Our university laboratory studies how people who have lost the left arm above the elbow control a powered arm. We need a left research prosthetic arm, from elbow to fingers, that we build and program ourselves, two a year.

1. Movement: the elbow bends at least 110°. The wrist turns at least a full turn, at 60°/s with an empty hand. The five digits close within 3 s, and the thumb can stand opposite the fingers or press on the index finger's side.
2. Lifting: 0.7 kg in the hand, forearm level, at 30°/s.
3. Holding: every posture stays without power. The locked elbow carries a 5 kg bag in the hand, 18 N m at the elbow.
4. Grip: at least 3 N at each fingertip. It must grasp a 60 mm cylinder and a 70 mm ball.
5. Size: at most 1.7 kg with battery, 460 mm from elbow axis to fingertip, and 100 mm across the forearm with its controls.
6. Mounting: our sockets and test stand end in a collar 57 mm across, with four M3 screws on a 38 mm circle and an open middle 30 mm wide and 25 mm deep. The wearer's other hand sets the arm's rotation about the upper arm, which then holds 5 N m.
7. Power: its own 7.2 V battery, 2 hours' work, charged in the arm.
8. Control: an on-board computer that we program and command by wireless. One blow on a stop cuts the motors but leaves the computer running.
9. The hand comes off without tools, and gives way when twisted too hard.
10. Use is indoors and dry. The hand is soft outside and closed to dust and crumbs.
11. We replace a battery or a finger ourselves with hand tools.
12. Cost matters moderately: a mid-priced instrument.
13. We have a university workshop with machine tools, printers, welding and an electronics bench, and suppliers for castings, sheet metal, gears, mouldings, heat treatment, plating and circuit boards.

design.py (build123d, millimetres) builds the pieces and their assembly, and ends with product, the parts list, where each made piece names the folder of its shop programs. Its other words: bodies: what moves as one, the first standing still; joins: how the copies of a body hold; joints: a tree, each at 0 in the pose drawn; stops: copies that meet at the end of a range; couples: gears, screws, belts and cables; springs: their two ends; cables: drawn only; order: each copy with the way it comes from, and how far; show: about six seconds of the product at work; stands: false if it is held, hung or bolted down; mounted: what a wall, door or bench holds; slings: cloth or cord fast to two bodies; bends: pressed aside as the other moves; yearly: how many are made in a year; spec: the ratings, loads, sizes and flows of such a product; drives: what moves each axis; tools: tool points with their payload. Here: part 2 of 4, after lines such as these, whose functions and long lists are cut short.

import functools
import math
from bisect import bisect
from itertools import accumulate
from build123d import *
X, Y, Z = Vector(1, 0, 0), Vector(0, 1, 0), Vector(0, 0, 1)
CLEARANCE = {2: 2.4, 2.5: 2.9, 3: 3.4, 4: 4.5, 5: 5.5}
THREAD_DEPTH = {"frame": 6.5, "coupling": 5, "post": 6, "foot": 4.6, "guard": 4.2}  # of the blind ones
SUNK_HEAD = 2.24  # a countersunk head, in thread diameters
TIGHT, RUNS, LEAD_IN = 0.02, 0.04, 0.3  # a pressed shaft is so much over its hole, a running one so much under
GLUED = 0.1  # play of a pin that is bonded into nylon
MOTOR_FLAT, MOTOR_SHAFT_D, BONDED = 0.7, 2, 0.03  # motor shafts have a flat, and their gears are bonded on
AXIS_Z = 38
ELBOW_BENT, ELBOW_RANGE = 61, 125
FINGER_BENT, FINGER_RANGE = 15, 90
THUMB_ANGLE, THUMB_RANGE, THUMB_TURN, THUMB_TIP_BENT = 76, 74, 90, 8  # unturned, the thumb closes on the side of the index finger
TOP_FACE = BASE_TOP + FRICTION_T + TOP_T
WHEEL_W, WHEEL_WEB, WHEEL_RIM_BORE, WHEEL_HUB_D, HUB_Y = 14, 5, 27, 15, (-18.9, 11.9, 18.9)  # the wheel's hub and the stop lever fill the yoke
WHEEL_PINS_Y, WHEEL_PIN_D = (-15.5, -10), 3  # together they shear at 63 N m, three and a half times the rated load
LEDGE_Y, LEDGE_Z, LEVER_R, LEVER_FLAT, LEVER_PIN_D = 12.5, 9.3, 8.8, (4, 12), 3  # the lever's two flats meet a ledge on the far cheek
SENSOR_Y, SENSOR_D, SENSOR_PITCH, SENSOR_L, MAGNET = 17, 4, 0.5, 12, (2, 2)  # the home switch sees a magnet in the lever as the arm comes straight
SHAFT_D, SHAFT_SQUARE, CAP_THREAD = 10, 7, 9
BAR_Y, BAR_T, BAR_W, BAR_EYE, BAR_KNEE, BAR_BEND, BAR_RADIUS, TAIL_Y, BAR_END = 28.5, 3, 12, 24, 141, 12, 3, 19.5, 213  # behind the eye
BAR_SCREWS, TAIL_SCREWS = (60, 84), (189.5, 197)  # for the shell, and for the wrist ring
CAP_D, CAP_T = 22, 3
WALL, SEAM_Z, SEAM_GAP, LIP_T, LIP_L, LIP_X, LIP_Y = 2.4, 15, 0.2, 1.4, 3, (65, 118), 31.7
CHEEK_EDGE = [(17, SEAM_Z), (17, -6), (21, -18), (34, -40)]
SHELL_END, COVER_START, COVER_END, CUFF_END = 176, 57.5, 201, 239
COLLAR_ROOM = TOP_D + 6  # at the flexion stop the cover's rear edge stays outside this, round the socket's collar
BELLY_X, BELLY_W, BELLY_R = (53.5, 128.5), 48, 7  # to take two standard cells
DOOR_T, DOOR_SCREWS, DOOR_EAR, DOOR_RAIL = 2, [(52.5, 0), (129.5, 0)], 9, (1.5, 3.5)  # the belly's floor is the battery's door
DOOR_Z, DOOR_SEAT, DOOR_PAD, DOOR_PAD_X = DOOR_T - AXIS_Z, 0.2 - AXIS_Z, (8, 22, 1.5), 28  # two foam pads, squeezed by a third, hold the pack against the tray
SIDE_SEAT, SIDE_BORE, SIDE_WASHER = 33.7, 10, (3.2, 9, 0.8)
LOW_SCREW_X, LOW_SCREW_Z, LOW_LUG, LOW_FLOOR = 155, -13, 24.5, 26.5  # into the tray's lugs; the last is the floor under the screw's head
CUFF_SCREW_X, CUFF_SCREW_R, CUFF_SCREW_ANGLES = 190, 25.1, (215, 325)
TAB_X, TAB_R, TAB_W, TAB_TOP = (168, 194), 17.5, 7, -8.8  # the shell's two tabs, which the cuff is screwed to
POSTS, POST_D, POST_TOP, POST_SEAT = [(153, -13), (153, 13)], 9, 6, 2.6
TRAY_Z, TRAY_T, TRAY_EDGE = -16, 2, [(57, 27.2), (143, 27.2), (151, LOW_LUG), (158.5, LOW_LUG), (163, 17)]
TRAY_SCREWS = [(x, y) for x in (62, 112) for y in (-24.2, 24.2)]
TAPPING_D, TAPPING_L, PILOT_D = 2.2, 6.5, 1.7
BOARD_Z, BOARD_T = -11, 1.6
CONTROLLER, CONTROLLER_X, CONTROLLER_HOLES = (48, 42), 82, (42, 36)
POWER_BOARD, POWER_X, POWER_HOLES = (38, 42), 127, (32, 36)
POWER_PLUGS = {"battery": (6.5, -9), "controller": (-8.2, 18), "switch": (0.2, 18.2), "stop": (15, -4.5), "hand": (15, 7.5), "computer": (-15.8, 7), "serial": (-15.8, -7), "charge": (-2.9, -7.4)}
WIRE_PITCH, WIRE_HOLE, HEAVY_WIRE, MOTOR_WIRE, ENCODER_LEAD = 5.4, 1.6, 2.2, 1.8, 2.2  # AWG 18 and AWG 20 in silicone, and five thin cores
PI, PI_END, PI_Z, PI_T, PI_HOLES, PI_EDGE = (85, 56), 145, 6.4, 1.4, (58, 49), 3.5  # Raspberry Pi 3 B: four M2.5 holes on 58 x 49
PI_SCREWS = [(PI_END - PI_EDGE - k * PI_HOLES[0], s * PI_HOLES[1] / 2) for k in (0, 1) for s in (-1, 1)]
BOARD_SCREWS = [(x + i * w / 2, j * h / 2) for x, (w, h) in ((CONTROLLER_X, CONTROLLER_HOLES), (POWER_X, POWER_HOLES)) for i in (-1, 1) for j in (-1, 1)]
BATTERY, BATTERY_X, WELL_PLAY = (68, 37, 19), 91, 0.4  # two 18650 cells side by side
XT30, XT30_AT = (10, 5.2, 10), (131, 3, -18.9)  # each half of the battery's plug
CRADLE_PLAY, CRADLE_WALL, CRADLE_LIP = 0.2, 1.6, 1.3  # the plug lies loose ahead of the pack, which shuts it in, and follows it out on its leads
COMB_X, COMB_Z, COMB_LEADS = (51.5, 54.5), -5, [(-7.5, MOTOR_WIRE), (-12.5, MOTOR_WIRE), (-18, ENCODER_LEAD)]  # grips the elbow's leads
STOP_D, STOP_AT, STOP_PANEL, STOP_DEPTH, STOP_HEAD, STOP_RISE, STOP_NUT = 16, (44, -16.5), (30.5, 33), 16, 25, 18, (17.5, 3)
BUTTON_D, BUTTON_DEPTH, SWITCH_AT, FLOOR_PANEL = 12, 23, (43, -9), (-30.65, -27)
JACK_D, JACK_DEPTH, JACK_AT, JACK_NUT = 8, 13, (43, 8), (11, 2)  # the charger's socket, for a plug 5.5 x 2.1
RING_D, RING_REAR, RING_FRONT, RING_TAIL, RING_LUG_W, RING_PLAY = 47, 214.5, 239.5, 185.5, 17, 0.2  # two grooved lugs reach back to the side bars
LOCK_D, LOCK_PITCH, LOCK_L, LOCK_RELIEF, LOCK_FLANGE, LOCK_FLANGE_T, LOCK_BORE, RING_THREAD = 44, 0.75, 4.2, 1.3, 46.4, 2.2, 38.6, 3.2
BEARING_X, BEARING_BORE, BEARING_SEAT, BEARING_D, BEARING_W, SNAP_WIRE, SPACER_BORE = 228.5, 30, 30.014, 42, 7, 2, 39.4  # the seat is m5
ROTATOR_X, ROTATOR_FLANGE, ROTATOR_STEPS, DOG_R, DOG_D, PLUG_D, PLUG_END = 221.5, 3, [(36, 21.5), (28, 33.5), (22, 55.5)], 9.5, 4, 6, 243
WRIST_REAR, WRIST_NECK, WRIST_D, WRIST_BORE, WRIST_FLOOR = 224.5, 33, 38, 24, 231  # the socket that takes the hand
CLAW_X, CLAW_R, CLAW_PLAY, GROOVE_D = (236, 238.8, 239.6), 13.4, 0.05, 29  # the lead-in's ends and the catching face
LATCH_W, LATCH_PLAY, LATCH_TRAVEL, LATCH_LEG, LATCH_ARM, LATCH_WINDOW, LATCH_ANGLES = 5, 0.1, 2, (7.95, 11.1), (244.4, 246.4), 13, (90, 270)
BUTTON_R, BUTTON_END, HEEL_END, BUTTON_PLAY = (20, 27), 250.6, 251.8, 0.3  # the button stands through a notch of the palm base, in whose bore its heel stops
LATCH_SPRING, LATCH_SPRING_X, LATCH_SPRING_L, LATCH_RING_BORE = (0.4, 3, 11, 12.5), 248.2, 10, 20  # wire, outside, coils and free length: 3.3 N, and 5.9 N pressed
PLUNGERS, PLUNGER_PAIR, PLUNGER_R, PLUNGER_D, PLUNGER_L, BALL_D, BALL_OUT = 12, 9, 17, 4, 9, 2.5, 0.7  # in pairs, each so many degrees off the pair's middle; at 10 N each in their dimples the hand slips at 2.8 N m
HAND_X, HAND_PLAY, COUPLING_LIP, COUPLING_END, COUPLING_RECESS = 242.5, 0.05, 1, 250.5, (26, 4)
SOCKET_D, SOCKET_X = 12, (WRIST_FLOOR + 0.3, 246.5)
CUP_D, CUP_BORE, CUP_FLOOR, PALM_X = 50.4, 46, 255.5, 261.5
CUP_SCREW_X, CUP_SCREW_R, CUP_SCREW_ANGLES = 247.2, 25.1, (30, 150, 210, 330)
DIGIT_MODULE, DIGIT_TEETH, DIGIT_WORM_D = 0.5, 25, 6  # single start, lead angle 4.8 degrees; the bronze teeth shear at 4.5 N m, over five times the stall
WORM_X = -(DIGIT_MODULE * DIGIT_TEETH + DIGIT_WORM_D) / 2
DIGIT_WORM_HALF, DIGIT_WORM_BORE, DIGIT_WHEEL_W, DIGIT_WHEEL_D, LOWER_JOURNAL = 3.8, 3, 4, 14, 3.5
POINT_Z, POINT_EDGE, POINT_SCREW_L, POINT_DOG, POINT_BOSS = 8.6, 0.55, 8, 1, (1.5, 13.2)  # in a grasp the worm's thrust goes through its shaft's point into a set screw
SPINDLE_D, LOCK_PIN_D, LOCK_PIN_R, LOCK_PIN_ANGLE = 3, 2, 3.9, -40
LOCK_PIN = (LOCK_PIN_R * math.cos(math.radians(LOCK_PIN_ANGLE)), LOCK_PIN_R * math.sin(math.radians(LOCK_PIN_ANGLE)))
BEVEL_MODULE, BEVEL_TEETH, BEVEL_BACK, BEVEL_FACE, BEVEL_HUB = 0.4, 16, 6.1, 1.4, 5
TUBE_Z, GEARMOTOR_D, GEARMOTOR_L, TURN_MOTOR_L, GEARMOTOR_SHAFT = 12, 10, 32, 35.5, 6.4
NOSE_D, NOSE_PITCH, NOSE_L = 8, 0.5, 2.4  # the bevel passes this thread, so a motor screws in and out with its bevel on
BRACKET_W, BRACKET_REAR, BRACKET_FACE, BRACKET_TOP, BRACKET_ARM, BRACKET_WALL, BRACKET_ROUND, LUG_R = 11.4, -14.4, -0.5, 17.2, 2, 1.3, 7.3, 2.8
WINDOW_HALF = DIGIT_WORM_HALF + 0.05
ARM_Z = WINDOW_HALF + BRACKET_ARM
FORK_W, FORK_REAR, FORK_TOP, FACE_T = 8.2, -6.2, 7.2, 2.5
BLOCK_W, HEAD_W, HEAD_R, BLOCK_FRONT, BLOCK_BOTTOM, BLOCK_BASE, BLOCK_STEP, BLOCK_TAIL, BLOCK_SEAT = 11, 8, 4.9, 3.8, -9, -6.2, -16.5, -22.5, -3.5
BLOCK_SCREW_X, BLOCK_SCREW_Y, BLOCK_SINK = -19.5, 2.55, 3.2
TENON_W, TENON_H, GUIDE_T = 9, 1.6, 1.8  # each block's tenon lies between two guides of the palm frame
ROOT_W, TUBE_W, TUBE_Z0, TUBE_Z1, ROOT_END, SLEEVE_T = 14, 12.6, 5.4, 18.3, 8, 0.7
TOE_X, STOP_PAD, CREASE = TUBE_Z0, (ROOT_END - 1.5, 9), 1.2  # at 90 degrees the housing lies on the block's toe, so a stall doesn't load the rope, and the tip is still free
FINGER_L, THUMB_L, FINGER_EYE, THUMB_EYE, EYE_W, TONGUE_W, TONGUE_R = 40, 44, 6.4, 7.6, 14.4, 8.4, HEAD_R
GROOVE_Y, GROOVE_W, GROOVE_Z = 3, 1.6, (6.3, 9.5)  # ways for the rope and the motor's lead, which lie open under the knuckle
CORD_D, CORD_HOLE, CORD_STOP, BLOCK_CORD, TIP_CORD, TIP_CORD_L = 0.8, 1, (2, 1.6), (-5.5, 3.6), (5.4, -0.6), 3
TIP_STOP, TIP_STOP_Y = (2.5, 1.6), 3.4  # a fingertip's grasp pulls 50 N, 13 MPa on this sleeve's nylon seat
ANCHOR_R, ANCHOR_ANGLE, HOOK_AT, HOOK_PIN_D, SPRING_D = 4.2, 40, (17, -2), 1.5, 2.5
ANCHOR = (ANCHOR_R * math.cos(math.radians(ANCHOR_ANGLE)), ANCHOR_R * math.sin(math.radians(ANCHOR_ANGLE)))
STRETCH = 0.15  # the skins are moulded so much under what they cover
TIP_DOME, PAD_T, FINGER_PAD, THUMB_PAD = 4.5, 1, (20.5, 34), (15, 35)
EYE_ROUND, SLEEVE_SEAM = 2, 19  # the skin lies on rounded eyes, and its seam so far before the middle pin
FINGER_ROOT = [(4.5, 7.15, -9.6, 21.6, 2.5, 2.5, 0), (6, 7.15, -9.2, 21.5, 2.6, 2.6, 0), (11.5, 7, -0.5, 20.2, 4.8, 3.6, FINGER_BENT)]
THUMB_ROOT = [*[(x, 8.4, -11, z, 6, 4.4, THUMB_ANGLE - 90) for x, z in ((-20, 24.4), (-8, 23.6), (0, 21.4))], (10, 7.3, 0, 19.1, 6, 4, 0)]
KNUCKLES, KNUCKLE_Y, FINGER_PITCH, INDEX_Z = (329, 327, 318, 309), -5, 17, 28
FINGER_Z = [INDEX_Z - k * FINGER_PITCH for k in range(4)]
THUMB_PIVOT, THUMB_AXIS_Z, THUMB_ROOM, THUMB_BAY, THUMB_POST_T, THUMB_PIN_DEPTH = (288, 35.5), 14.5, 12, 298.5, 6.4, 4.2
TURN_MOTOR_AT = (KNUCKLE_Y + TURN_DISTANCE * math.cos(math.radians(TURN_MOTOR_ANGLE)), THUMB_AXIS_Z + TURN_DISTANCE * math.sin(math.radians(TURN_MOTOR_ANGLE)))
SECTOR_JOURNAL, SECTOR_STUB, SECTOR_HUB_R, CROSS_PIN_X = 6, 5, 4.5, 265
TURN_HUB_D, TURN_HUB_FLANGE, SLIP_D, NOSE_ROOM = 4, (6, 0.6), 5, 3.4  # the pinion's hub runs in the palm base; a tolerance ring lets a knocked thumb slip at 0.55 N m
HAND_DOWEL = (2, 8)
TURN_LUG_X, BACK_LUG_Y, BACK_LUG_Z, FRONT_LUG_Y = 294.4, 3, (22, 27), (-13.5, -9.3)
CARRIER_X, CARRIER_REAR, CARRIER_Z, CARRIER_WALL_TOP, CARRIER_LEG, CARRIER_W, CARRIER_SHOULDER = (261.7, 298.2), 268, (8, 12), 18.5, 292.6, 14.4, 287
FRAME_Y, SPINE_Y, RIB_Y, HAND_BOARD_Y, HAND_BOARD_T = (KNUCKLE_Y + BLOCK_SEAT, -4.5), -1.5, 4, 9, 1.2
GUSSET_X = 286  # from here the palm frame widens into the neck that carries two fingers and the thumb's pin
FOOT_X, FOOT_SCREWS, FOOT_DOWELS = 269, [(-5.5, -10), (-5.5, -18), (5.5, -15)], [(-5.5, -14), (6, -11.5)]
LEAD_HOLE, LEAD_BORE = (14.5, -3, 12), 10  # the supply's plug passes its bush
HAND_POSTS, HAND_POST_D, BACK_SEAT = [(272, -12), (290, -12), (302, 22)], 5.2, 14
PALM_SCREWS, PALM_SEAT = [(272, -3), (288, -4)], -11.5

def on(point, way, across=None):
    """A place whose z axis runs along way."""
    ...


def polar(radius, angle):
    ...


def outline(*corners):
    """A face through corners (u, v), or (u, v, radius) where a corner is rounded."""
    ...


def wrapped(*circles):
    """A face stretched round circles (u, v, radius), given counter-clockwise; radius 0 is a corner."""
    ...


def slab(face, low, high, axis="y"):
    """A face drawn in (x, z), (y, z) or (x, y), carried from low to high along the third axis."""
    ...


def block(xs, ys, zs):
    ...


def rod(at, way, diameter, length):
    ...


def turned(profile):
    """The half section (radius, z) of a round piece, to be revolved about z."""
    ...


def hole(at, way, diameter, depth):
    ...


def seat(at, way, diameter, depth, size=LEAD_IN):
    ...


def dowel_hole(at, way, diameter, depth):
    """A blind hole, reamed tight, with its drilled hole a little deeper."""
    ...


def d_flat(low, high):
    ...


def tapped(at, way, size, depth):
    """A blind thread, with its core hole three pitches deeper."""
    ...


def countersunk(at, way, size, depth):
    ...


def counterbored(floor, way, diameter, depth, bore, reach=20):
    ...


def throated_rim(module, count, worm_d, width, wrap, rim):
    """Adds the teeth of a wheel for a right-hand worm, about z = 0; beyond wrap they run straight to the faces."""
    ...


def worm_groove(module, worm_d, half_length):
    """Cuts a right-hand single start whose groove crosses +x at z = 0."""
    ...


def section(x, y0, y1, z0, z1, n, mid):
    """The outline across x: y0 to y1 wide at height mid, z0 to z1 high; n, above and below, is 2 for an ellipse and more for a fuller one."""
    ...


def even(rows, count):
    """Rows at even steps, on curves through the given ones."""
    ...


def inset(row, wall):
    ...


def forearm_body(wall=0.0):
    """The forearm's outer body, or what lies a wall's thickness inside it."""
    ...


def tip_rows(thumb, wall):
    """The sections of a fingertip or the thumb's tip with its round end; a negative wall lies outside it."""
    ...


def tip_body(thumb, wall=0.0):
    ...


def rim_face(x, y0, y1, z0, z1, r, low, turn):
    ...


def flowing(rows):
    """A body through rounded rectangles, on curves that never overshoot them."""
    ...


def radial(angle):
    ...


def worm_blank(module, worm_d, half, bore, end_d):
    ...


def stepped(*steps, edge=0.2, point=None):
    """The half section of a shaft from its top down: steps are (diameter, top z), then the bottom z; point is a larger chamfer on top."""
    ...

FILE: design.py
LEVER_PIN_Y, MAGNET_AT = (HUB_Y[1] + HUB_Y[2]) / 2, (0, -LEVER_R, SENSOR_Y)


def make_stop_lever():
    def flat(bent, side):
        """The ends of the flat that lies on the ledge when the elbow is bent so far."""
        return [(*tuple(Vector(side * along, -LEDGE_Z).rotate(Axis.Z, bent))[:2], 0) for along in LEVER_FLAT]
    hub = (0, 0, LEVER_R)
    with BuildPart() as lever:  # z runs along the pivot, y along the forearm
        add(slab(wrapped(hub, *flat(ELBOW_RANGE, 1), hub, *flat(0, -1)[::-1]), *HUB_Y[1:], "z"))
        seat((0, 0, HUB_Y[2]), -Z, SHAFT_D, HUB_Y[2] - HUB_Y[1])
        hole((-2 * LEVER_R, 0, LEVER_PIN_Y), X, LEVER_PIN_D, 4 * LEVER_R)
        hole(Vector(MAGNET_AT) - Y, Y, MAGNET[0] + 0.05, MAGNET[1] + 1)
    return lever.part


SHAFT_HALF = BAR_Y + BAR_T - 0.2
SHAFT_PROFILE = stepped((SHAFT_D - RUNS, SHAFT_HALF), -SHAFT_HALF, edge=0.3)
SHAFT_PINS = [*[(y, WHEEL_PIN_D) for y in WHEEL_PINS_Y], (LEVER_PIN_Y, LEVER_PIN_D)]


def make_elbow_shaft():
    with BuildPart() as shaft:
        revolve(turned(SHAFT_PROFILE), Axis.Z)
        for s in (-1, 1):
            for k in range(4):  # the square tang that drives a side bar
                add(block(((SHAFT_SQUARE - BONDED) / 2, SHAFT_D), (-SHAFT_D, SHAFT_D), (s * BAR_Y, s * 2 * BAR_Y)).rotate(Axis.Z, 90 * k), mode=Mode.SUBTRACT)
            tapped((0, 0, s * SHAFT_HALF), Z * -s, 4, CAP_THREAD)
        for y, d in SHAFT_PINS:
            hole((-SHAFT_D, 0, y), X, d, 2 * SHAFT_D)
    return shaft.part


CAP_PROFILE = [(SUNK_HEAD * 2, CAP_T), (CAP_D / 2 - 1, CAP_T), (CAP_D / 2, CAP_T - 1), (CAP_D / 2, 0), (CLEARANCE[4] / 2, 0), (CLEARANCE[4] / 2, CAP_T - SUNK_HEAD * 2 + CLEARANCE[4] / 2)]


def make_pivot_cap():
    with BuildPart() as cap:
        revolve(turned(CAP_PROFILE), Axis.Z)
    return cap.part


def bar_blank(length):
    """The side bar seen flat, from its eye to its rounded tail."""
    with BuildSketch(mode=Mode.PRIVATE) as blank:
        add(wrapped((0, 0, BAR_EYE / 2), (30, 0, BAR_W / 2)))
        add(wrapped((30, 0, BAR_W / 2), (length - BAR_W / 2, 0, BAR_W / 2)))
    return blank.sketch.face()


BAR_DROP = BAR_Y - TAIL_Y
BAR_ANKLE = BAR_KNEE + BAR_DROP / math.tan(math.radians(BAR_BEND))


def make_side_bar():
    lag, outer = BAR_T * math.tan(math.radians(BAR_BEND / 2)), BAR_RADIUS + BAR_T
    inner_face = [(-BAR_EYE, 0), (BAR_KNEE, 0, BAR_RADIUS), (BAR_ANKLE, -BAR_DROP, outer), (BAR_END + 1, -BAR_DROP)]
    outer_face = [(BAR_END + 1, BAR_T - BAR_DROP), (BAR_ANKLE + lag, BAR_T - BAR_DROP, BAR_RADIUS), (BAR_KNEE + lag, BAR_T, outer), (-BAR_EYE, BAR_T)]
    with BuildPart() as bar:  # z = 0 is the inner face; the tail is joggled inward to the wrist ring
        add(slab(outline(*inner_face, *outer_face), -BAR_EYE, BAR_EYE))
        add(slab(bar_blank(BAR_END), -2 * BAR_DROP, 2 * BAR_T, "z"), mode=Mode.INTERSECT)
        with BuildSketch():
            Rectangle(SHAFT_SQUARE, SHAFT_SQUARE)
        extrude(amount=BAR_T, mode=Mode.SUBTRACT)
        for x in BAR_SCREWS:
            hole((x, 0, 0), Z, 3, BAR_T)
        for x in TAIL_SCREWS:
            countersunk((x, 0, BAR_T - BAR_DROP), -Z, 3, BAR_T)
    return bar.part


# ======== Forearm
BARS = [on((0, s * BAR_Y, 0), Y * s, X) for s in (-1, 1)]


def across(face):
    return slab(face, -50, 50)


def belly():
    with BuildPart(mode=Mode.PRIVATE) as pod:
        add(block(BELLY_X, (-BELLY_W / 2, BELLY_W / 2), (-AXIS_Z, -10)))
        fillet(pod.edges(), BELLY_R)
        add(slab(wrapped(*[(*at, DOOR_EAR / 2) for at in DOOR_SCREWS]), -AXIS_Z, -20, "z"))  # an ear at each end, for the door's screws
    return pod.part


def battery_well(play, top):
    return slab(outline(*[(BATTERY_X + i * (BATTERY[0] / 2 + play), j * (BATTERY[1] / 2 + play)) for i, j in ((1, 1), (-1, 1), (-1, -1), (1, -1))]), DOOR_Z, top, "z")


def make_battery_door():
    width, height = DOOR_RAIL
    with BuildPart() as door:
        add(belly())
        split(bisect_by=Plane.XY.offset(DOOR_Z), keep=Keep.BOTTOM)
        for s in (-1, 1):  # rails that find the well and stiffen the door
            add(battery_well(0, DOOR_Z + height) & block(BELLY_X, (s * (BATTERY[1] / 2 - width), s * BELLY_W), (DOOR_Z, 0)))
        for at in DOOR_SCREWS:
            countersunk((*at, DOOR_SEAT), Z, 2, DOOR_T)
    return door.part


def make_battery_pad():
    with BuildPart() as pad:
        with BuildSketch():
            RectangleRounded(*DOOR_PAD[:2], 2)
        extrude(amount=DOOR_PAD[2])
    return pad.part


def around(x, radius, angle):
    """A point on a circle about the wrist axis, and the way from it to the axis."""
    y, z = polar(1, angle)
    return Vector(x, radius * y, radius * z), Vector(0, -y, -z)


CUFF_SCREWS = [around(CUFF_SCREW_X, CUFF_SCREW_R, a) for a in CUFF_SCREW_ANGLES]


def cradle(grow, low, high):
    """The room of the battery's plug, lying flat and crosswise, grown ahead and at both ends; heights count from its underside."""
    (x, y, z), (length, thick, width) = XT30_AT, XT30
    return block((BATTERY_X + BATTERY[0] / 2, x + width / 2 + grow), (y - length - grow, y + length + grow), (z - thick / 2 + low, z - thick / 2 + high))


def cuff_tab(angle, xs):
    return block(xs, (TAB_R, 40), (-TAB_W / 2, TAB_W / 2)).rotate(Axis.X, angle) & block(xs, (-40, 40), (-40, TAB_TOP))


def make_lower_shell():
    lip = block((SHELL_END - LIP_L, SHELL_END), (-14, 14), (-40, -18))
    inside = [lip, *[rod((x, y, POST_TOP), -Z, POST_D, 50) for x, y in POSTS], *[rod((x, y, TRAY_Z), -Z, 5.6, 30) for x, y in TRAY_SCREWS]]
    inside += [rod((LOW_SCREW_X, s * LOW_LUG, LOW_SCREW_Z), Y * s, 8, 12) for s in (-1, 1)] + [cuff_tab(a, (TAB_X[0], SHELL_END + 1)) for a in CUFF_SCREW_ANGLES]
    inside += [cradle(CRADLE_PLAY + CRADLE_WALL, -20, CRADLE_LIP)]
    inside += [block((BAR_SCREWS[0] - 9, BAR_SCREWS[1] + 9), (s * (BAR_Y + BAR_T), s * 40), (-8, 8)) for s in (-1, 1)]
    with BuildPart() as shell:
        add(forearm_body())
        add(belly())
        add(forearm_body(WALL).cut(*inside), mode=Mode.SUBTRACT)
        add(across(outline(*CHEEK_EDGE, (SHELL_END, -40), (SHELL_END, SEAM_Z))), mode=Mode.INTERSECT)
        add([block((0, SHELL_END), (-50, 50), (-40, DOOR_Z)), battery_well(WELL_PLAY, TRAY_Z), cradle(CRADLE_PLAY, 0, XT30[1])], mode=Mode.SUBTRACT)
        for at in DOOR_SCREWS:
            hole((*at, DOOR_Z), Z, 3, 5)
        add(forearm_body(WALL + 0.25) & lip.moved(Pos(LIP_L, 0, 0)))  # the tongue under the cuff
        add(forearm_body(WALL + LIP_T) & block((SHELL_END - 2 * LIP_L, SHELL_END + 2 * LIP_L), (-15, 15), (-40, -17)), mode=Mode.SUBTRACT)
        for angle, (at, inward) in zip(CUFF_SCREW_ANGLES, CUFF_SCREWS):
            add(cuff_tab(angle, (SHELL_END, TAB_X[1])) & rod((0, 0, 0), X, RING_D + RING_PLAY, TAB_X[1]))
            hole(at, inward, PILOT_D, CUFF_SCREW_R - TAB_R + 1)
        add(rod((STOP_AT[0], 12, STOP_AT[1]), Y, STOP_HEAD, STOP_PANEL[1] - 12).cut(forearm_body(WALL / 2)))  # seat of the stop button
        add(rod((STOP_AT[0], STOP_PANEL[0], STOP_AT[1]), Y, STOP_HEAD, STOP_PANEL[1] - STOP_PANEL[0]) & block((0, 100), (0, 50), (-40, -BAR_W / 2 - 0.3)))
        counterbored((STOP_AT[0], STOP_PANEL[0], STOP_AT[1]), Y, STOP_D + 0.3, 6, 1.2 * STOP_NUT[0])
        hole((STOP_AT[0], STOP_PANEL[1], STOP_AT[1]), Y, STOP_D + 5, 6)
        add(slab(wrapped((*SWITCH_AT, BUTTON_D / 2 + 3.5), (*JACK_AT, JACK_D / 2 + 3.5)), *FLOOR_PANEL, "z"))  # seat of the power switch and the charger's socket
        counterbored((*JACK_AT, FLOOR_PANEL[1]), -Z, JACK_D + 0.4, 10, JACK_NUT[0] + 3, 7)
        counterbored((*SWITCH_AT, FLOOR_PANEL[1]), -Z, BUTTON_D + 0.4, 10, BUTTON_D + 4.8, 7)
        for s in (-1, 1):
            for x in BAR_SCREWS:
                counterbored((x, s * SIDE_SEAT, 0), Y * -s, CLEARANCE[3], 5, SIDE_BORE)
            counterbored((LOW_SCREW_X, s * LOW_FLOOR, LOW_SCREW_Z), Y * -s, 2.5, 3, 4.8)
        for x, y in POSTS:
            counterbored((x, y, POST_SEAT), Z, CLEARANCE[3], 5, 6.2, 50)
        for x, y in TRAY_SCREWS:
            hole((x, y, TRAY_Z), -Z, PILOT_D, 5.2)
    return shell.part


def make_top_cover():
    end = COVER_END - SEAM_GAP
    with BuildPart() as cover:
        add(forearm_body())
        add(forearm_body(WALL).cut(block((end - LIP_L, end + 1), (-14, 14), (0, 40))), mode=Mode.SUBTRACT)
        add(block((COVER_START, end), (-50, 50), (SEAM_Z, 40)), mode=Mode.INTERSECT)
        add(forearm_body(WALL + 0.25) & block((end, end + LIP_L), (-14, 14), (SEAM_Z + 1, 40)))  # the tongue under the cuff
        add(forearm_body(WALL + LIP_T), mode=Mode.SUBTRACT)
        hole((0, 0, 0), Z.rotate(Axis.Y, ELBOW_RANGE - 90), COLLAR_ROOM, 2 * TOP_FACE)
        for s in (-1, 1):  # lips inside the lower shell's rim
            lip = outline(*[(s * y, z) for y, z in ((LIP_Y - LIP_T, 40), (LIP_Y - LIP_T, SEAM_Z - LIP_L), (LIP_Y, SEAM_Z - LIP_L), (LIP_Y, SEAM_Z + 0.2), (40, SEAM_Z + 0.2), (40, 40))])
            add(slab(lip, *LIP_X, "x") & forearm_body(WALL / 2))
        for x, y in POSTS:
            add(rod((x, y, POST_TOP), Z, POST_D, 40) & forearm_body(WALL / 2))
            hole((x, y, POST_TOP), Z, 4, 6)
    return cover.part


def make_cuff():
    start = SHELL_END + SEAM_GAP
    with BuildPart() as cuff:  # a cover only: it slides on over the wrist ring
        add(forearm_body())
        add(forearm_body(WALL).cut(*[rod(at + inward * 3, -inward, 8, 10) for at, inward in CUFF_SCREWS], block((RING_REAR - 4, 250), (-40, 40), (-40, 40))), mode=Mode.SUBTRACT)
        add(across(outline((start, -40), (CUFF_END, -40), (CUFF_END, 40), (COVER_END, 40), (COVER_END, SEAM_Z), (start, SEAM_Z))), mode=Mode.INTERSECT)
        hole((SHELL_END, 0, 0), X, RING_D + 2 * RING_PLAY, CUFF_END - SHELL_END)
        for at, inward in CUFF_SCREWS:
            counterbored(at, inward, 2.5, 3, 4.8)
    return cuff.part


def make_tray():
    top = TRAY_Z + TRAY_T
    with BuildPart() as tray:
        add(slab(outline(*[(x, -y) for x, y in TRAY_EDGE], *TRAY_EDGE[::-1]), TRAY_Z, top, "z"))
        for x, y in PI_SCREWS:
            add(rod((x, y, TRAY_Z), Z, 5.2, PI_Z - TRAY_Z))
            hole((x, y, PI_Z), -Z, PILOT_D, 6.5)
        for x, y in BOARD_SCREWS:
            add(rod((x, y, TRAY_Z), Z, 5.2, BOARD_Z - TRAY_Z))
            hole((x, y, TRAY_Z), Z, PILOT_D, BOARD_Z - TRAY_Z)
        for s in (-1, 1):
            add(block((LOW_SCREW_X - 3.5, LOW_SCREW_X + 3.5), (s * (LOW_LUG - 5.5), s * LOW_LUG), (TRAY_Z, LOW_SCREW_Z + 3.2)))
            hole((LOW_SCREW_X, s * LOW_LUG, LOW_SCREW_Z), Y * -s, PILOT_D, 5.5)
        comb = (COMB_LEADS[-1][0] - 3.5, COMB_LEADS[0][0] + 2.8)
        add([block((COMB_X[0], TRAY_EDGE[0][0]), comb, (TRAY_Z, top)), block(COMB_X, comb, (TRAY_Z, COMB_Z + 2.6))])
        for y, d in COMB_LEADS:  # each lead is pushed down through a narrow mouth
            hole((COMB_X[0], y, COMB_Z), X, d, 5)
            add(block(COMB_X, (y - 0.35 * d, y + 0.35 * d), (COMB_Z, 0)), mode=Mode.SUBTRACT)
        add(forearm_body(WALL + 0.3), mode=Mode.INTERSECT)
        with Locations(*[(x, y, TRAY_Z) for x, y in TRAY_SCREWS]):
            Cylinder(1.25, 10, mode=Mode.SUBTRACT)
        with Locations(*[(x, y, TRAY_Z) for x, y in POSTS]):
            Cylinder(POST_D / 2 + 0.3, 10, mode=Mode.SUBTRACT)
        with BuildSketch(Plane.XY.offset(TRAY_Z)):  # windows; the battery's socket drops through the second on its leads
            with Locations((CONTROLLER_X, 0)):
                RectangleRounded(24, 20, 4)
            with Locations((POWER_X + 3, -2)):
                RectangleRounded(30, 24, 4)
        extrude(amount=TRAY_T, mode=Mode.SUBTRACT)
    return tray.part


def bare_board(size, holes):
    with BuildPart() as board:
        with BuildSketch():
            RectangleRounded(*size, 2)
            with GridLocations(*holes, 2, 2):
                Circle(1.25, mode=Mode.SUBTRACT)
        extrude(amount=BOARD_T)
    return board.part


def make_power_board():
    with BuildPart() as board:
        add(bare_board(POWER_BOARD, POWER_HOLES))
        with Locations(POWER_PLUGS["battery"], POWER_PLUGS["controller"]):  # the heavy wires are soldered into these
            with GridLocations(WIRE_PITCH, 0, 2, 1):
                Cylinder(WIRE_HOLE / 2, 2 * BOARD_T, mode=Mode.SUBTRACT)
    return board.part


# ======== Wrist
RELIEF_X = (RING_FRONT - RING_THREAD, RING_FRONT - RING_THREAD - LOCK_RELIEF)
RING_OUTSIDE = [(RING_D / 2 - 0.5, RING_FRONT), (RING_D / 2, RING_FRONT - 0.5), (RING_D / 2, RING_TAIL)]
RING_MOUTH = [(LOCK_D / 2, RING_FRONT), (LOCK_D / 2, RELIEF_X[0]), (LOCK_D / 2 + 0.15, RELIEF_X[0]), (LOCK_D / 2 + 0.15, RELIEF_X[1])]
RING_STEP, RING_SHOULDER, RING_BORES = ROTATOR_X - ROTATOR_STEPS[0][1] - 0.3, ROTATOR_X - ROTATOR_FLANGE, [d / 2 + 0.3 for d, _ in ROTATOR_STEPS]
RING_SEAT = [(BEARING_D / 2 + LEAD_IN, RELIEF_X[1]), (BEARING_D / 2, RELIEF_X[1] - LEAD_IN), (BEARING_D / 2, RING_SHOULDER),
             (RING_BORES[0], RING_SHOULDER), (RING_BORES[0], RING_STEP), (RING_BORES[1], RING_STEP), (RING_BORES[1], RING_TAIL)]


def bar_groove(s):
    """The groove in which a side bar's tail lies, in the wrist ring's coordinates."""
    radius = (BAR_W + RING_PLAY) / 2
    return slab(wrapped((0, RING_TAIL - BAR_W, radius), (0, BAR_END + 0.5 - radius, radius)), *sorted((s * TAIL_Y, s * RING_D)), "x")


def make_wrist_ring():
    with BuildPart() as ring:  # z runs along the forearm, x along the arm's y
        revolve(turned(RING_OUTSIDE[::-1] + RING_MOUTH + RING_SEAT), Axis.Z)
        for s in (-1, 1):
            add([block((-RING_D, RING_D), (s * RING_LUG_W / 2, s * RING_D), (RING_TAIL, RING_REAR)), bar_groove(s)], mode=Mode.SUBTRACT)
            for x in TAIL_SCREWS:
                hole((s * TAIL_Y, 0, x), X * -s, 3, TAIL_Y)
    return ring.part


def make_rotator_spacer():
    with BuildPart() as spacer:  # through it the lock ring clamps the bearing and the rotator's flange
        add(rod((0, 0, ROTATOR_X), Z, BEARING_D - RUNS, BEARING_X - ROTATOR_X))
        hole((0, 0, ROTATOR_X), Z, SPACER_BORE, BEARING_X - ROTATOR_X)
    return spacer.part


LOCK_PROFILE = [(LOCK_BORE / 2, LOCK_L), (LOCK_D / 2 - 0.5, LOCK_L), (LOCK_D / 2, LOCK_L - 0.5), (LOCK_D / 2, LOCK_RELIEF), (LOCK_D / 2 - 0.6, LOCK_RELIEF), (LOCK_D / 2 - 0.6, 0),
                (LOCK_FLANGE / 2, 0), (LOCK_FLANGE / 2, -LOCK_FLANGE_T), (LOCK_BORE / 2, -LOCK_FLANGE_T)]
LOCK_NOTCHES, NOTCH_D = [polar(LOCK_FLANGE / 2 + 0.7, 60 * k) for k in range(6)], 4


def make_lock_ring():
    with BuildPart() as ring:
        revolve(turned(LOCK_PROFILE), Axis.Z)
        for at in LOCK_NOTCHES:  # for a hook spanner
            hole((*at, 0), -Z, NOTCH_D, LOCK_FLANGE_T)
    return ring.part


SNAP_X, WRIST_FACE, NECK_X = BEARING_X - SNAP_WIRE / 2, HAND_X - HAND_PLAY, BEARING_X + BEARING_W
CLAW_GROOVE = (GROOVE_D, CLAW_X[0] + 0.6, CLAW_X[2] + CLAW_PLAY)
WRIST_OUTSIDE = [(WRIST_D / 2, WRIST_FACE), (WRIST_D / 2, NECK_X + 0.5), (WRIST_NECK / 2, NECK_X + 0.5), (WRIST_NECK / 2, NECK_X), (BEARING_SEAT / 2, NECK_X), (BEARING_SEAT / 2, WRIST_REAR + 0.6), (BEARING_BORE / 2 - 0.6, WRIST_REAR)]
WRIST_INSIDE = [(SOCKET_D / 2, WRIST_REAR), (SOCKET_D / 2, WRIST_FLOOR), (WRIST_BORE / 2, WRIST_FLOOR), (WRIST_BORE / 2, WRIST_FACE - 0.6), (WRIST_BORE / 2 + 0.5, WRIST_FACE)]
PLUNGER_SPOTS = [polar(PLUNGER_R, 720 * k / PLUNGERS + s * PLUNGER_PAIR) for k in range(PLUNGERS // 2) for s in (-1, 1)]
DIMPLE_D = 2 * (BALL_OUT - HAND_PLAY + BALL_D / 2 * (math.sqrt(2) - 1))


def make_wrist_socket():
    d, rear, lip = CLAW_GROOVE
    with BuildPart() as socket:
        revolve(turned(WRIST_OUTSIDE + WRIST_INSIDE), Axis.Z)
        hole((0, 0, rear), Z, d, lip - rear)
        with Locations((0, 0, SNAP_X)):  # groove to DIN 7993 A30
            Torus(BEARING_BORE / 2, SNAP_WIRE / 2, mode=Mode.SUBTRACT)
        for s in (-1, 1):  # for the rotator's two dogs
            seat((s * DOG_R, 0, WRIST_REAR), Z, DOG_D + 0.1, WRIST_FLOOR - WRIST_REAR, 0.5)
        with Locations(*[(*at, WRIST_FACE) for at in PLUNGER_SPOTS]):
            Cone(0, DIMPLE_D / 2, DIMPLE_D / 2, align=(Align.CENTER, Align.CENTER, Align.MAX), mode=Mode.SUBTRACT)
    return socket.part


SPIGOT_R = (WRIST_BORE - RUNS) / 2
COUPLING_OUTSIDE = [(CUP_BORE / 2 - 0.53, COUPLING_END), (CUP_BORE / 2 - 0.03, COUPLING_END - 0.5), (CUP_BORE / 2 - 0.03, HAND_X + COUPLING_LIP), (CUP_D / 2, HAND_X + COUPLING_LIP), (CUP_D / 2, HAND_X),
                    (SPIGOT_R, HAND_X), (SPIGOT_R, SOCKET_X[0] + 1), (SPIGOT_R - 1, SOCKET_X[0])]
COUPLING_INSIDE = [(SOCKET_D / 2, SOCKET_X[0]), (SOCKET_D / 2, SOCKET_X[1] - LEAD_IN), (SOCKET_D / 2 + LEAD_IN, SOCKET_X[1]), (COUPLING_RECESS[0] / 2, COUPLING_END - COUPLING_RECESS[1]), (COUPLING_RECESS[0] / 2, COUPLING_END)]


LATCH_SLOT, SLOT_FLOOR = (LATCH_W + LATCH_PLAY) / 2, LATCH_ARM[0]


def make_coupling():
    with BuildPart() as coupling:
        revolve(turned(COUPLING_OUTSIDE + COUPLING_INSIDE), Axis.Z)
        add(block((-LATCH_SLOT, LATCH_SLOT), (-CUP_D, CUP_D), (SLOT_FLOOR, COUPLING_END)), mode=Mode.SUBTRACT)  # the latches slide in this slot
        with BuildSketch(Plane.XY.offset(SLOT_FLOOR)):  # and their legs reach back through the spigot
            RectangleRounded(2 * LATCH_SLOT, 2 * LATCH_WINDOW, 1.5)
        extrude(amount=CLAW_X[0] - 0.5 - SLOT_FLOOR, mode=Mode.SUBTRACT)
        for at in PLUNGER_SPOTS:
            hole((*at, HAND_X), Z, PLUNGER_D, COUPLING_END - HAND_X)
        for a in CUP_SCREW_ANGLES:
            tapped(radial(a) * CUP_BORE / 2 + Z * CUP_SCREW_X, -radial(a), 2.5, THREAD_DEPTH["coupling"])
    return coupling.part


HEEL_R, SPRING_SEAT = math.sqrt(CUP_BORE**2 - LATCH_W**2) / 2, COUPLING_RECESS[0] / 2 + LATCH_SPRING_L


def make_wrist_latch():
    (inner, outer), (rear, front), (back, face), (nose, crest, catch) = LATCH_LEG, LATCH_ARM, BUTTON_R, CLAW_X
    side = outline((inner, nose), (outer, nose), (CLAW_R, crest), (CLAW_R, catch), (outer, catch, 0.75), (outer, rear, 0.75), (face, rear, 1.5), (face, BUTTON_END, 1.5),
                   (HEEL_R, BUTTON_END, 0.75), (HEEL_R, HEEL_END), (back, HEEL_END), (back, front, 0.75), (inner, front))
    with BuildPart() as latch:  # x runs outward, z along the forearm
        add(slab(side, -LATCH_W / 2, LATCH_W / 2))
        hole((SPRING_SEAT, 0, LATCH_SPRING_X), -X, LATCH_SPRING[1] + 0.1, SPRING_SEAT - back + 1)
    return latch.part


LATCH_RING_X = COUPLING_END - COUPLING_RECESS[1]
LATCH_RING_R = (COUPLING_RECESS[0] + 2 * TIGHT) / 2
LATCH_RING_PROFILE = [(LATCH_RING_R - LEAD_IN, LATCH_RING_X), (LATCH_RING_R, LATCH_RING_X + LEAD_IN), (LATCH_RING_R, COUPLING_END), (LATCH_RING_BORE / 2, COUPLING_END), (LATCH_RING_BORE / 2, LATCH_RING_X)]


def make_latch_ring():
    with BuildPart() as ring:  # it keeps the latches in their slot, and their springs stand on it
        revolve(turned(LATCH_RING_PROFILE), Axis.Z)
    return ring.part


def make_latch_spring():
    return ring(LATCH_SPRING[1] - 2 * LATCH_SPRING[0], LATCH_SPRING[1], LATCH_SPRING_L)


def button_notch(angle):
    half = LATCH_W / 2 + BUTTON_PLAY
    return slab(outline((-half, HAND_X), (half, HAND_X), (half, BUTTON_END + BUTTON_PLAY), (-half, BUTTON_END + BUTTON_PLAY)), BUTTON_R[0], CUP_D, "x").rotate(Axis.Z, angle)


CUP_PROFILE = [(0, PALM_X), (CUP_D / 2 - 0.4, PALM_X), (CUP_D / 2, PALM_X - 0.4), (CUP_D / 2, HAND_X + COUPLING_LIP), (CUP_BORE / 2 + LEAD_IN, HAND_X + COUPLING_LIP), (CUP_BORE / 2, HAND_X + COUPLING_LIP + LEAD_IN), (CUP_BORE / 2, CUP_FLOOR), (0, CUP_FLOOR)]

def make_palm_base():
    floor = PALM_X - CUP_FLOOR
    with BuildPart() as base:
        revolve(turned(CUP_PROFILE), Axis.Z)
        seat((KNUCKLE_Y, THUMB_AXIS_Z, CUP_FLOOR), Z, SECTOR_JOURNAL, floor)
        seat((*TURN_MOTOR_AT, CUP_FLOOR), Z, TURN_HUB_D, floor)
        for *at, d in [LEAD_HOLE, *[(*at, CLEARANCE[2.5]) for at in FOOT_SCREWS]]:
            hole((*at, CUP_FLOOR), Z, d, floor)
        hole((*TURN_MOTOR_AT, PALM_X), -Z, NOSE_D, NOSE_L + 0.2)
        hole((*TURN_MOTOR_AT, PALM_X), -Z, NOSE_D - NOSE_PITCH, NOSE_ROOM)
        for at in FOOT_DOWELS:
            seat((*at, PALM_X), -Z, HAND_DOWEL[0] + TIGHT, floor, 0.2)
        for a in CUP_SCREW_ANGLES:
            countersunk(radial(a) * CUP_SCREW_R + Z * CUP_SCREW_X, -radial(a), 2.5, 3)
        add([button_notch(a) for a in LATCH_ANGLES], mode=Mode.SUBTRACT)
    return base.part


# ======== Digits
def bracket_side(front):
    """The side of the worm bracket and of the plates that cover it; front: its corners ahead of the lug."""
    return wrapped((BRACKET_REAR, -ARM_Z, 0), (FORK_REAR + 1.2, -ARM_Z, 0), (0, 0, LUG_R), *[(x, z, 0) for x, z in front], (BRACKET_FACE, BRACKET_TOP, 0),
                   (BRACKET_REAR + BRACKET_ROUND, BRACKET_TOP - BRACKET_ROUND, BRACKET_ROUND))


def make_worm_bracket():
    rear, top = BRACKET_REAR + BRACKET_WALL, BRACKET_TOP - BRACKET_WALL
    with BuildPart() as bracket:
        add(slab(bracket_side([(BRACKET_FACE, TUBE_Z0 - 0.3)]), -BRACKET_W / 2, BRACKET_W / 2))
        worm_room = outline(*[(x, z, 1.3) for x, z in ((rear, -WINDOW_HALF), (2 * WORM_X - rear, -WINDOW_HALF), (2 * WORM_X - rear, WINDOW_HALF), (rear, WINDOW_HALF))])
        wall, boss, roof = BRACKET_FACE - FACE_T, WORM_X + POINT_BOSS[0], POINT_BOSS[1]
        bevel_room = outline((rear, ARM_Z, 1.3), (wall, ARM_Z, 1.3), (wall, top, 1.3), (boss, top, 1.3), (boss, roof), (rear, roof, 2))
        add([across(worm_room), across(bevel_room)], mode=Mode.SUBTRACT)
        add(slab(outline((-FORK_W / 2, -10), (FORK_W / 2, -10), (FORK_W / 2, FORK_TOP, 1.5), (-FORK_W / 2, FORK_TOP, 1.5)), FORK_REAR, 10, "x"), mode=Mode.SUBTRACT)
        seat((0, BRACKET_W / 2, 0), -Y, SPINDLE_D - TIGHT, BRACKET_W)
        seat((WORM_X, 0, -ARM_Z), Z, LOWER_JOURNAL, ARM_Z)
        hole((WORM_X, 0, 0), Z, DIGIT_WORM_BORE, ARM_Z)
        hole((WORM_X, 0, roof), Z, 2, BRACKET_TOP - roof)
        hole((BRACKET_FACE, 0, TUBE_Z), -X, NOSE_D, FACE_T)
    return bracket.part


DIGIT_WORM_PROFILE = worm_blank(DIGIT_MODULE, DIGIT_WORM_D, DIGIT_WORM_HALF, DIGIT_WORM_BORE, 4.5)


def make_digit_worm():
    with BuildPart() as worm:
        revolve(turned(DIGIT_WORM_PROFILE), Axis.Z)
        worm_groove(DIGIT_MODULE, DIGIT_WORM_D, DIGIT_WORM_HALF)
    return worm.part


DIGIT_SHAFT_PROFILE = stepped((MOTOR_SHAFT_D - BONDED, POINT_Z), (DIGIT_WORM_BORE - RUNS, TUBE_Z - BEVEL_BACK), (DIGIT_WORM_BORE + TIGHT, DIGIT_WORM_HALF - 0.2),
                              (LOWER_JOURNAL - RUNS, -DIGIT_WORM_HALF), -ARM_Z + 0.1, point=POINT_EDGE)


def make_digit_worm_shaft():
    with BuildPart() as shaft:
        revolve(turned(DIGIT_SHAFT_PROFILE), Axis.Z)
        d_flat(TUBE_Z - BEVEL_BACK, TUBE_Z)
    return shaft.part


def make_digit_wheel():
    with BuildPart() as wheel:  # x is the digit's -x, y its z
        throated_rim(DIGIT_MODULE, DIGIT_TEETH, DIGIT_WORM_D, DIGIT_WHEEL_W, DIGIT_WHEEL_W / 2, DIGIT_WHEEL_D)
        Cylinder((SPINDLE_D + RUNS) / 2, 2 * DIGIT_WHEEL_W, mode=Mode.SUBTRACT)
        hole((-LOCK_PIN[0], LOCK_PIN[1], -DIGIT_WHEEL_W), Z, LOCK_PIN_D, 2 * DIGIT_WHEEL_W)
    return wheel.part


def fork_head(floor):
    """The two cheeks that hold a digit's fixed wheel: slot, spindle hole and lock pin hole."""
    add(floor, mode=Mode.SUBTRACT)
    hole((0, -10, 0), Y, SPINDLE_D + RUNS, 20)
    hole((LOCK_PIN[0], -10, LOCK_PIN[1]), Y, LOCK_PIN_D, 20)


WHEEL_SLOT, SLOT_END = (-DIGIT_WHEEL_W / 2 - 0.05, DIGIT_WHEEL_W / 2 + 0.05), -4.6
WHEEL_FLOOR = -DIGIT_WHEEL_D / 2 - 0.2  # a knuckle block's sole runs on unbroken under the wheel
SLOT_MOUTH = WHEEL_SLOT[1] + LEAD_IN  # half the width of the lead-in through which the wheel drops


def make_knuckle_block():
    with BuildPart() as knuckle:
        add(slab(outline((BLOCK_TAIL, BLOCK_BOTTOM, 1), (TOE_X, BLOCK_BOTTOM), (TOE_X, BLOCK_BASE), (BLOCK_STEP, BLOCK_BASE), (BLOCK_STEP, BLOCK_SEAT), (BLOCK_TAIL, BLOCK_SEAT)), -BLOCK_W / 2, BLOCK_W / 2))
        add(slab(wrapped((-HEAD_R, BLOCK_BASE, 0), (BLOCK_FRONT, BLOCK_BASE, 0), (*LOCK_PIN, 2), (0, 0, HEAD_R)), -HEAD_W / 2, HEAD_W / 2))
        fork_head(block((-10, 10), WHEEL_SLOT, (BLOCK_BASE, 10)))
        add(slab(outline((SLOT_END, WHEEL_SLOT[0], 1.5), (10, WHEEL_SLOT[0]), (10, WHEEL_SLOT[1]), (SLOT_END, WHEEL_SLOT[1], 1.5)), WHEEL_FLOOR, BLOCK_BASE, "z"), mode=Mode.SUBTRACT)
        add(slab(outline((-SLOT_MOUTH, HEAD_R), (0, HEAD_R - SLOT_MOUTH), (SLOT_MOUTH, HEAD_R), (0, HEAD_R + SLOT_MOUTH)), -HEAD_R, HEAD_R, "x"), mode=Mode.SUBTRACT)
        for s in (-1, 1):
            add(block((BLOCK_TAIL, BLOCK_STEP), (s * TENON_W / 2, s * BLOCK_W), (BLOCK_SEAT - TENON_H, BLOCK_SEAT)), mode=Mode.SUBTRACT)
            counterbored((BLOCK_CORD[0], s * BLOCK_CORD[1], BLOCK_BOTTOM + CORD_STOP[1]), Z, CORD_HOLE, BLOCK_BASE - BLOCK_BOTTOM, CORD_STOP[0] + 0.1)  # the rope's stop lies in one of these
            counterbored((BLOCK_SCREW_X, s * BLOCK_SCREW_Y, BLOCK_BOTTOM + BLOCK_SINK), Z, 2.2, 5, 4.1)
    return knuckle.part


def tube_row(x, turn=0):
    return x, TUBE_W / 2, TUBE_Z0, TUBE_Z1, TUBE_W / 2 - 0.1, 4, turn


def widened(row, by=0.0):
    x, half, z0, z1, r, low, turn = row
    return x, -half - by, half + by, z0 - by, z1 + by, r + by, low + by, turn


def digit_eye(length, eye, s):
    """One cheek of the fork for the tip."""
    cheek = slab(wrapped((length, TUBE_Z, eye), (length - eye - 2.6, TUBE_Z, 3)), *sorted((s * (TONGUE_W / 2 + 0.3), s * EYE_W / 2)))
    return cheek.fillet(EYE_ROUND, cheek.faces().sort_by(Axis.Y)[-(s > 0)].edges())


def digit_housing(length, eye, pins):
    """The first segment: side plates on the spindle, a tube round the gearmotor and a fork for the tip."""
    end = length - eye + 0.4
    with BuildPart() as housing:
        extrude(rim_face(*widened(tube_row(BRACKET_FACE))), end - BRACKET_FACE, X)
        add(across(outline((end - CREASE, TUBE_Z0), (end, TUBE_Z0), (end, TUBE_Z0 + CREASE))), mode=Mode.SUBTRACT)  # room for the skin's fold
        add(block(STOP_PAD, (-BLOCK_W / 2, BLOCK_W / 2), (TUBE_Z0, TUBE_Z)))
        for s in (-1, 1):
            add(slab(bracket_side([(ROOT_END, TUBE_Z0 + 1), (ROOT_END, TUBE_Z + 1)]), *sorted((s * (BRACKET_W / 2 + 0.1), s * ROOT_W / 2))))
            add(slab(outline((BRACKET_FACE, TUBE_Z0), (ROOT_END - 1.5, TUBE_Z0), (ROOT_END, TUBE_Z0 + 1), (ROOT_END, TUBE_Z + 1), (BRACKET_FACE, BRACKET_TOP)), *sorted((s * 2, s * (ROOT_W / 2 - 0.5)))))
            add(digit_eye(length, eye, s))
        hole((BRACKET_FACE, 0, TUBE_Z), X, GEARMOTOR_D + 0.3, GEARMOTOR_L + 1.2)
        add(block((-2, ROOT_END - 1.5), (-FORK_W / 2, FORK_W / 2), (0, GROOVE_Z[1])), mode=Mode.SUBTRACT)  # room for the wheel
        for s in (-1, 1):
            add(block((BRACKET_FACE, end), (s * (GROOVE_Y - GROOVE_W / 2), s * (GROOVE_Y + GROOVE_W / 2)), GROOVE_Z), mode=Mode.SUBTRACT)
        hole((0, -ROOT_W, 0), Y, SPINDLE_D + 0.1, 2 * ROOT_W)
        for x, z, d in pins:
            hole((length + x, -EYE_W, TUBE_Z + z), Y, d + GLUED, 2 * EYE_W)
    return housing.part


FINGER_PINS, THUMB_TIP_PINS = [(0, 0, 2), (*ANCHOR, HOOK_PIN_D)], [(0, 0, 2), (4.2, 0, 2)]


def make_finger_housing():
    return digit_housing(FINGER_L, FINGER_EYE, FINGER_PINS)


def make_thumb_housing():
    return digit_housing(THUMB_L, THUMB_EYE, [(*polar(x, -THUMB_TIP_BENT), d) for x, _, d in THUMB_TIP_PINS])


def pad_zone(thumb):
    return block(THUMB_PAD if thumb else FINGER_PAD, (-20, 20), (-20, 20))


def tip_with_tongue(thumb, eye):
    add(tip_body(thumb).cut(pad_zone(thumb)))
    add(tip_body(thumb, PAD_T))
    add(slab(wrapped((0, 0, TONGUE_R), (5, 0, TONGUE_R - 0.6)), -TONGUE_W / 2, TONGUE_W / 2))
    for s in (-1, 1):
        hole((0, s * TONGUE_W / 2, 0), Y * s, 2 * eye + 0.6, 5)


CORD_WAY = Vector(1, 0, 2).normalized()


def tip_stop(side):
    """Where the rope's stop is seated in a fingertip."""
    return Vector(TIP_CORD[0], side * TIP_STOP_Y, TIP_CORD[1]) + CORD_WAY * TIP_CORD_L


def make_fingertip():
    with BuildPart() as tip:
        tip_with_tongue(False, FINGER_EYE)
        sweep = [polar(ANCHOR_R + 1.2, a) for a in range(ANCHOR_ANGLE - 15, ANCHOR_ANGLE + FINGER_RANGE + 31, 15)]
        add(across(outline((0, 0), *sweep)).cut(rod((0, -10, 0), Y, 2 * ANCHOR_R - 2.1, 20)), mode=Mode.SUBTRACT)  # the spring's pin swings here
        add(slab(outline((-6, -2), (4, -2), (HOOK_AT[0] - 3, -4), (HOOK_AT[0] + 2, -4), (HOOK_AT[0] + 2, 8), (-6, 8)), -1.5, 1.5), mode=Mode.SUBTRACT)  # the spring lies here
        hole((0, -10, 0), Y, 2.3, 20)
        hole((HOOK_AT[0], -10, HOOK_AT[1]), Y, HOOK_PIN_D + GLUED, 20)
        for s in (-1, 1):  # the rope follows the tongue's round, and its stop lies in the back
            add(block((0, TIP_CORD[0] + 0.8), (s * (GROOVE_Y - 0.7), s * (TONGUE_W / 2 + 0.1)), (-10, 0)) - rod((0, -10, 0), Y, 2 * TONGUE_R - 0.02, 20), mode=Mode.SUBTRACT)
            counterbored(tip_stop(s), -CORD_WAY, CORD_HOLE + 0.2, TIP_CORD_L + 0.5, TIP_STOP[0] + 0.2)
    return tip.part


def make_thumb_tip():
    with BuildPart() as tip:
        tip_with_tongue(True, THUMB_EYE)
        for x, z, d in THUMB_TIP_PINS:
            hole((x, -10, z), Y, d + GLUED, 20)
    return tip.part


def hollowed(outside, core):
    with BuildPart() as piece:
        add(outside)
        add(core, mode=Mode.SUBTRACT)
    return piece.part


def pad_forms(thumb):
    return tip_body(thumb) & pad_zone(thumb), tip_body(thumb, PAD_T)


# The glove is closed all over but for its cuff, and stretches over the joints: silicone of Shore 10 A;
def root_body(thumb, grow):
    """A digit's skin from the palm to its seam."""
    rows, seam, turn = (THUMB_ROOT, THUMB_L - SLEEVE_SEAM, 0) if thumb else (FINGER_ROOT, FINGER_L - SLEEVE_SEAM, FINGER_BENT)
    wall = grow + STRETCH  # the outside's rows lie a wall further on, so that the skin is as thick where it narrows
    return flowing([widened((x + wall * (k > 0), *rest), wall) for k, (x, *rest) in enumerate(rows)] + [widened(tube_row(x, turn), grow) for x in (seam - 2, seam)])


def end_body(thumb, grow):
    """A digit's skin from its seam over the middle joint and the tip, about the middle pin."""
    eye, bent = (THUMB_EYE, THUMB_TIP_BENT) if thumb else (FINGER_EYE, FINGER_BENT)
    tube, side = (TUBE_W / 2, TUBE_Z - TUBE_Z0, TUBE_Z1 - TUBE_Z, 2, 3.2, 0), EYE_W / 2 + 0.2
    hood = [(-SLEEVE_SEAM, *tube), (-eye - 8.5, *tube), (-eye - 3, side - 0.1, 6.7, 6.4, 2.5, 3.3, 0), (-4, side, eye + 0.3, eye + 0.3, 4, 4, 0),
            (0, side, eye + 0.7, eye + 0.7, 4.8, 4.8, bent / 2), (4, side, eye + 0.1, eye + 0.1, 4, 4, bent)]
    rows = [(*inset((x, -half, half, -low, high), -grow), *more) for x, half, low, high, *more in hood] + [(*r, bent) for r in tip_rows(thumb, -grow)[1:]]
    return Solid.make_loft([section(*r[:5], r[5:7], (r[3] + r[4]) / 2).rotate(Axis.Y, r[7]) for r in even(rows, 44)])


def skin_forms(body, thumb):
    return body(thumb, SLEEVE_T), body(thumb, -STRETCH)


def make_finger_pad():
    return hollowed(*pad_forms(False))


def make_thumb_pad():
    return hollowed(*pad_forms(True))


def make_finger_skin():
    return hollowed(*skin_forms(root_body, False))


def make_fingertip_skin():
    return hollowed(*skin_forms(end_body, False))


def make_thumb_skin():
    return hollowed(*skin_forms(end_body, True))


HOOK = (Rot(0, FINGER_BENT, 0) * Pos(HOOK_AT[0], 0, HOOK_AT[1])).position
SPRING_WAY = (HOOK - Vector(ANCHOR[0], 0, ANCHOR[1])).normalized()
SPRING_L = (HOOK - Vector(ANCHOR[0], 0, ANCHOR[1])).length + HOOK_PIN_D  # inside its hooks, which bear on the pins' far sides
SPRING_WIRE, SPRING_COILS, SPRING_FREE = 0.3, 32, 13.4  # 0.55 N straight and 1.8 N in a fist: 440 MPa in the coils, 840 in the hooks


def make_return_spring():
    with BuildPart() as spring:
        with BuildSketch():
            Circle(SPRING_D / 2)
            Circle(SPRING_D / 2 - SPRING_WIRE, mode=Mode.SUBTRACT)
        extrude(amount=SPRING_L)
    return spring.part


# ======== Palm
KNUCKLE_PLACES = [on((x, KNUCKLE_Y, z), Y, X) for x, z in zip(KNUCKLES, FINGER_Z)]
THUMB_PLACE = Pos(THUMB_PIVOT[0], KNUCKLE_Y, THUMB_PIVOT[1]) * Rot(0, -THUMB_ANGLE, 0)
BLOCK_SCREWS = [(x + BLOCK_SCREW_X, z + s * BLOCK_SCREW_Y) for x, z in zip(KNUCKLES, FINGER_Z) for s in (-1, 1)]
GUIDE_Y = FRAME_Y[0] - TENON_H + 0.1


def knuckle_steps(reach, low, high, aside=0.0):
    """The stepped line across the four knuckles, from the little finger's side to the thumb's: (x, z); aside moves the steps toward the thumb."""
    edges = [low, *[z + FINGER_PITCH / 2 + aside for z in FINGER_Z[:0:-1]], high]
    return [(x + reach, z) for k, x in enumerate(KNUCKLES[::-1]) for z in edges[k:k + 2]]


def make_palm_frame():
    bay, neck, low = THUMB_AXIS_Z - THUMB_ROOM, THUMB_AXIS_Z - 8, -21.5
    with BuildPart() as frame:
        steps = knuckle_steps(BLOCK_STEP, FINGER_Z[3] - 5, FINGER_Z[0] + 5)
        add(slab(outline((PALM_X, low), (277, low), (285, steps[0][1], 3), *steps, (THUMB_BAY + 5, steps[-1][1], 2), (THUMB_BAY, BACK_LUG_Z[1]), (THUMB_BAY, neck), (CARRIER_LEG, neck), (GUSSET_X, bay, 6), (PALM_X, bay)), *FRAME_Y))
        add(slab(outline((CARRIER_LEG, bay), (THUMB_BAY + THUMB_POST_T, bay), (THUMB_BAY + THUMB_POST_T, BACK_LUG_Z[1]), (THUMB_BAY, BACK_LUG_Z[1]), (THUMB_BAY, neck), (CARRIER_LEG, neck)), FRAME_Y[0], SPINE_Y))  # carries the thumb's front pin
        post, tail = THUMB_BAY + THUMB_POST_T, KNUCKLES[1] + BLOCK_TAIL - 1.7  # a cutter passes between the front lug and the next guide
        add(block((THUMB_BAY, post), (FRAME_Y[0], BACK_LUG_Y), (THUMB_AXIS_Z, BACK_LUG_Z[1])))
        add(block((TURN_LUG_X, post), (KNUCKLE_Y + HEAD_W / 2, BACK_LUG_Y), BACK_LUG_Z))
        add(block((TURN_LUG_X, tail), FRONT_LUG_Y, (bay, THUMB_AXIS_Z - HEAD_W / 2)))
        add(slab(outline((TURN_LUG_X, bay), (tail, bay), (tail, THUMB_AXIS_Z - HEAD_W / 2), (THUMB_BAY, THUMB_AXIS_Z - HEAD_W / 2), (THUMB_BAY, neck), (TURN_LUG_X, neck)), FRONT_LUG_Y[1], FRAME_Y[0]))
        add(block((PALM_X, FOOT_X), (FRAME_Y[0], SPINE_Y), (low, -7.6)))  # the foot, clear of the thumb's turning motor
        add(block((PALM_X, HAND_POSTS[0][0]), (FRAME_Y[0], HAND_BOARD_Y - 0.6), (-18, -9.3)))
        add(block((PALM_X, HAND_POSTS[1][0]), (FRAME_Y[0], RIB_Y), (HAND_POSTS[0][1] - 1.5, HAND_POSTS[0][1] + 1.5)))
        for x, z in zip(KNUCKLES, FINGER_Z):
            for s in (-1, 1):
                add(block((x + BLOCK_TAIL, x + BLOCK_STEP), (GUIDE_Y, FRAME_Y[1]), [z + s * ((TENON_W + RUNS) / 2 + t) for t in (0, GUIDE_T)]))
        for x, z in HAND_POSTS:
            add(rod((x, FRAME_Y[0], z), Y, HAND_POST_D, HAND_BOARD_Y - FRAME_Y[0]))
            tapped((x, HAND_BOARD_Y, z), -Y, 2, THREAD_DEPTH["post"])
        for y, z in FOOT_SCREWS:
            tapped((PALM_X, y, z), X, 2.5, THREAD_DEPTH["foot"])
        for y, z in FOOT_DOWELS:
            dowel_hole((PALM_X, y, z), X, HAND_DOWEL[0], HAND_DOWEL[1] / 2)
        for x, z in BLOCK_SCREWS + PALM_SCREWS:
            hole((x, FRAME_Y[0], z), Y, 2, FRAME_Y[1] - FRAME_Y[0])
        dowel_hole((THUMB_BAY, KNUCKLE_Y, THUMB_AXIS_Z), X, 3, THUMB_PIN_DEPTH)
    return frame.part
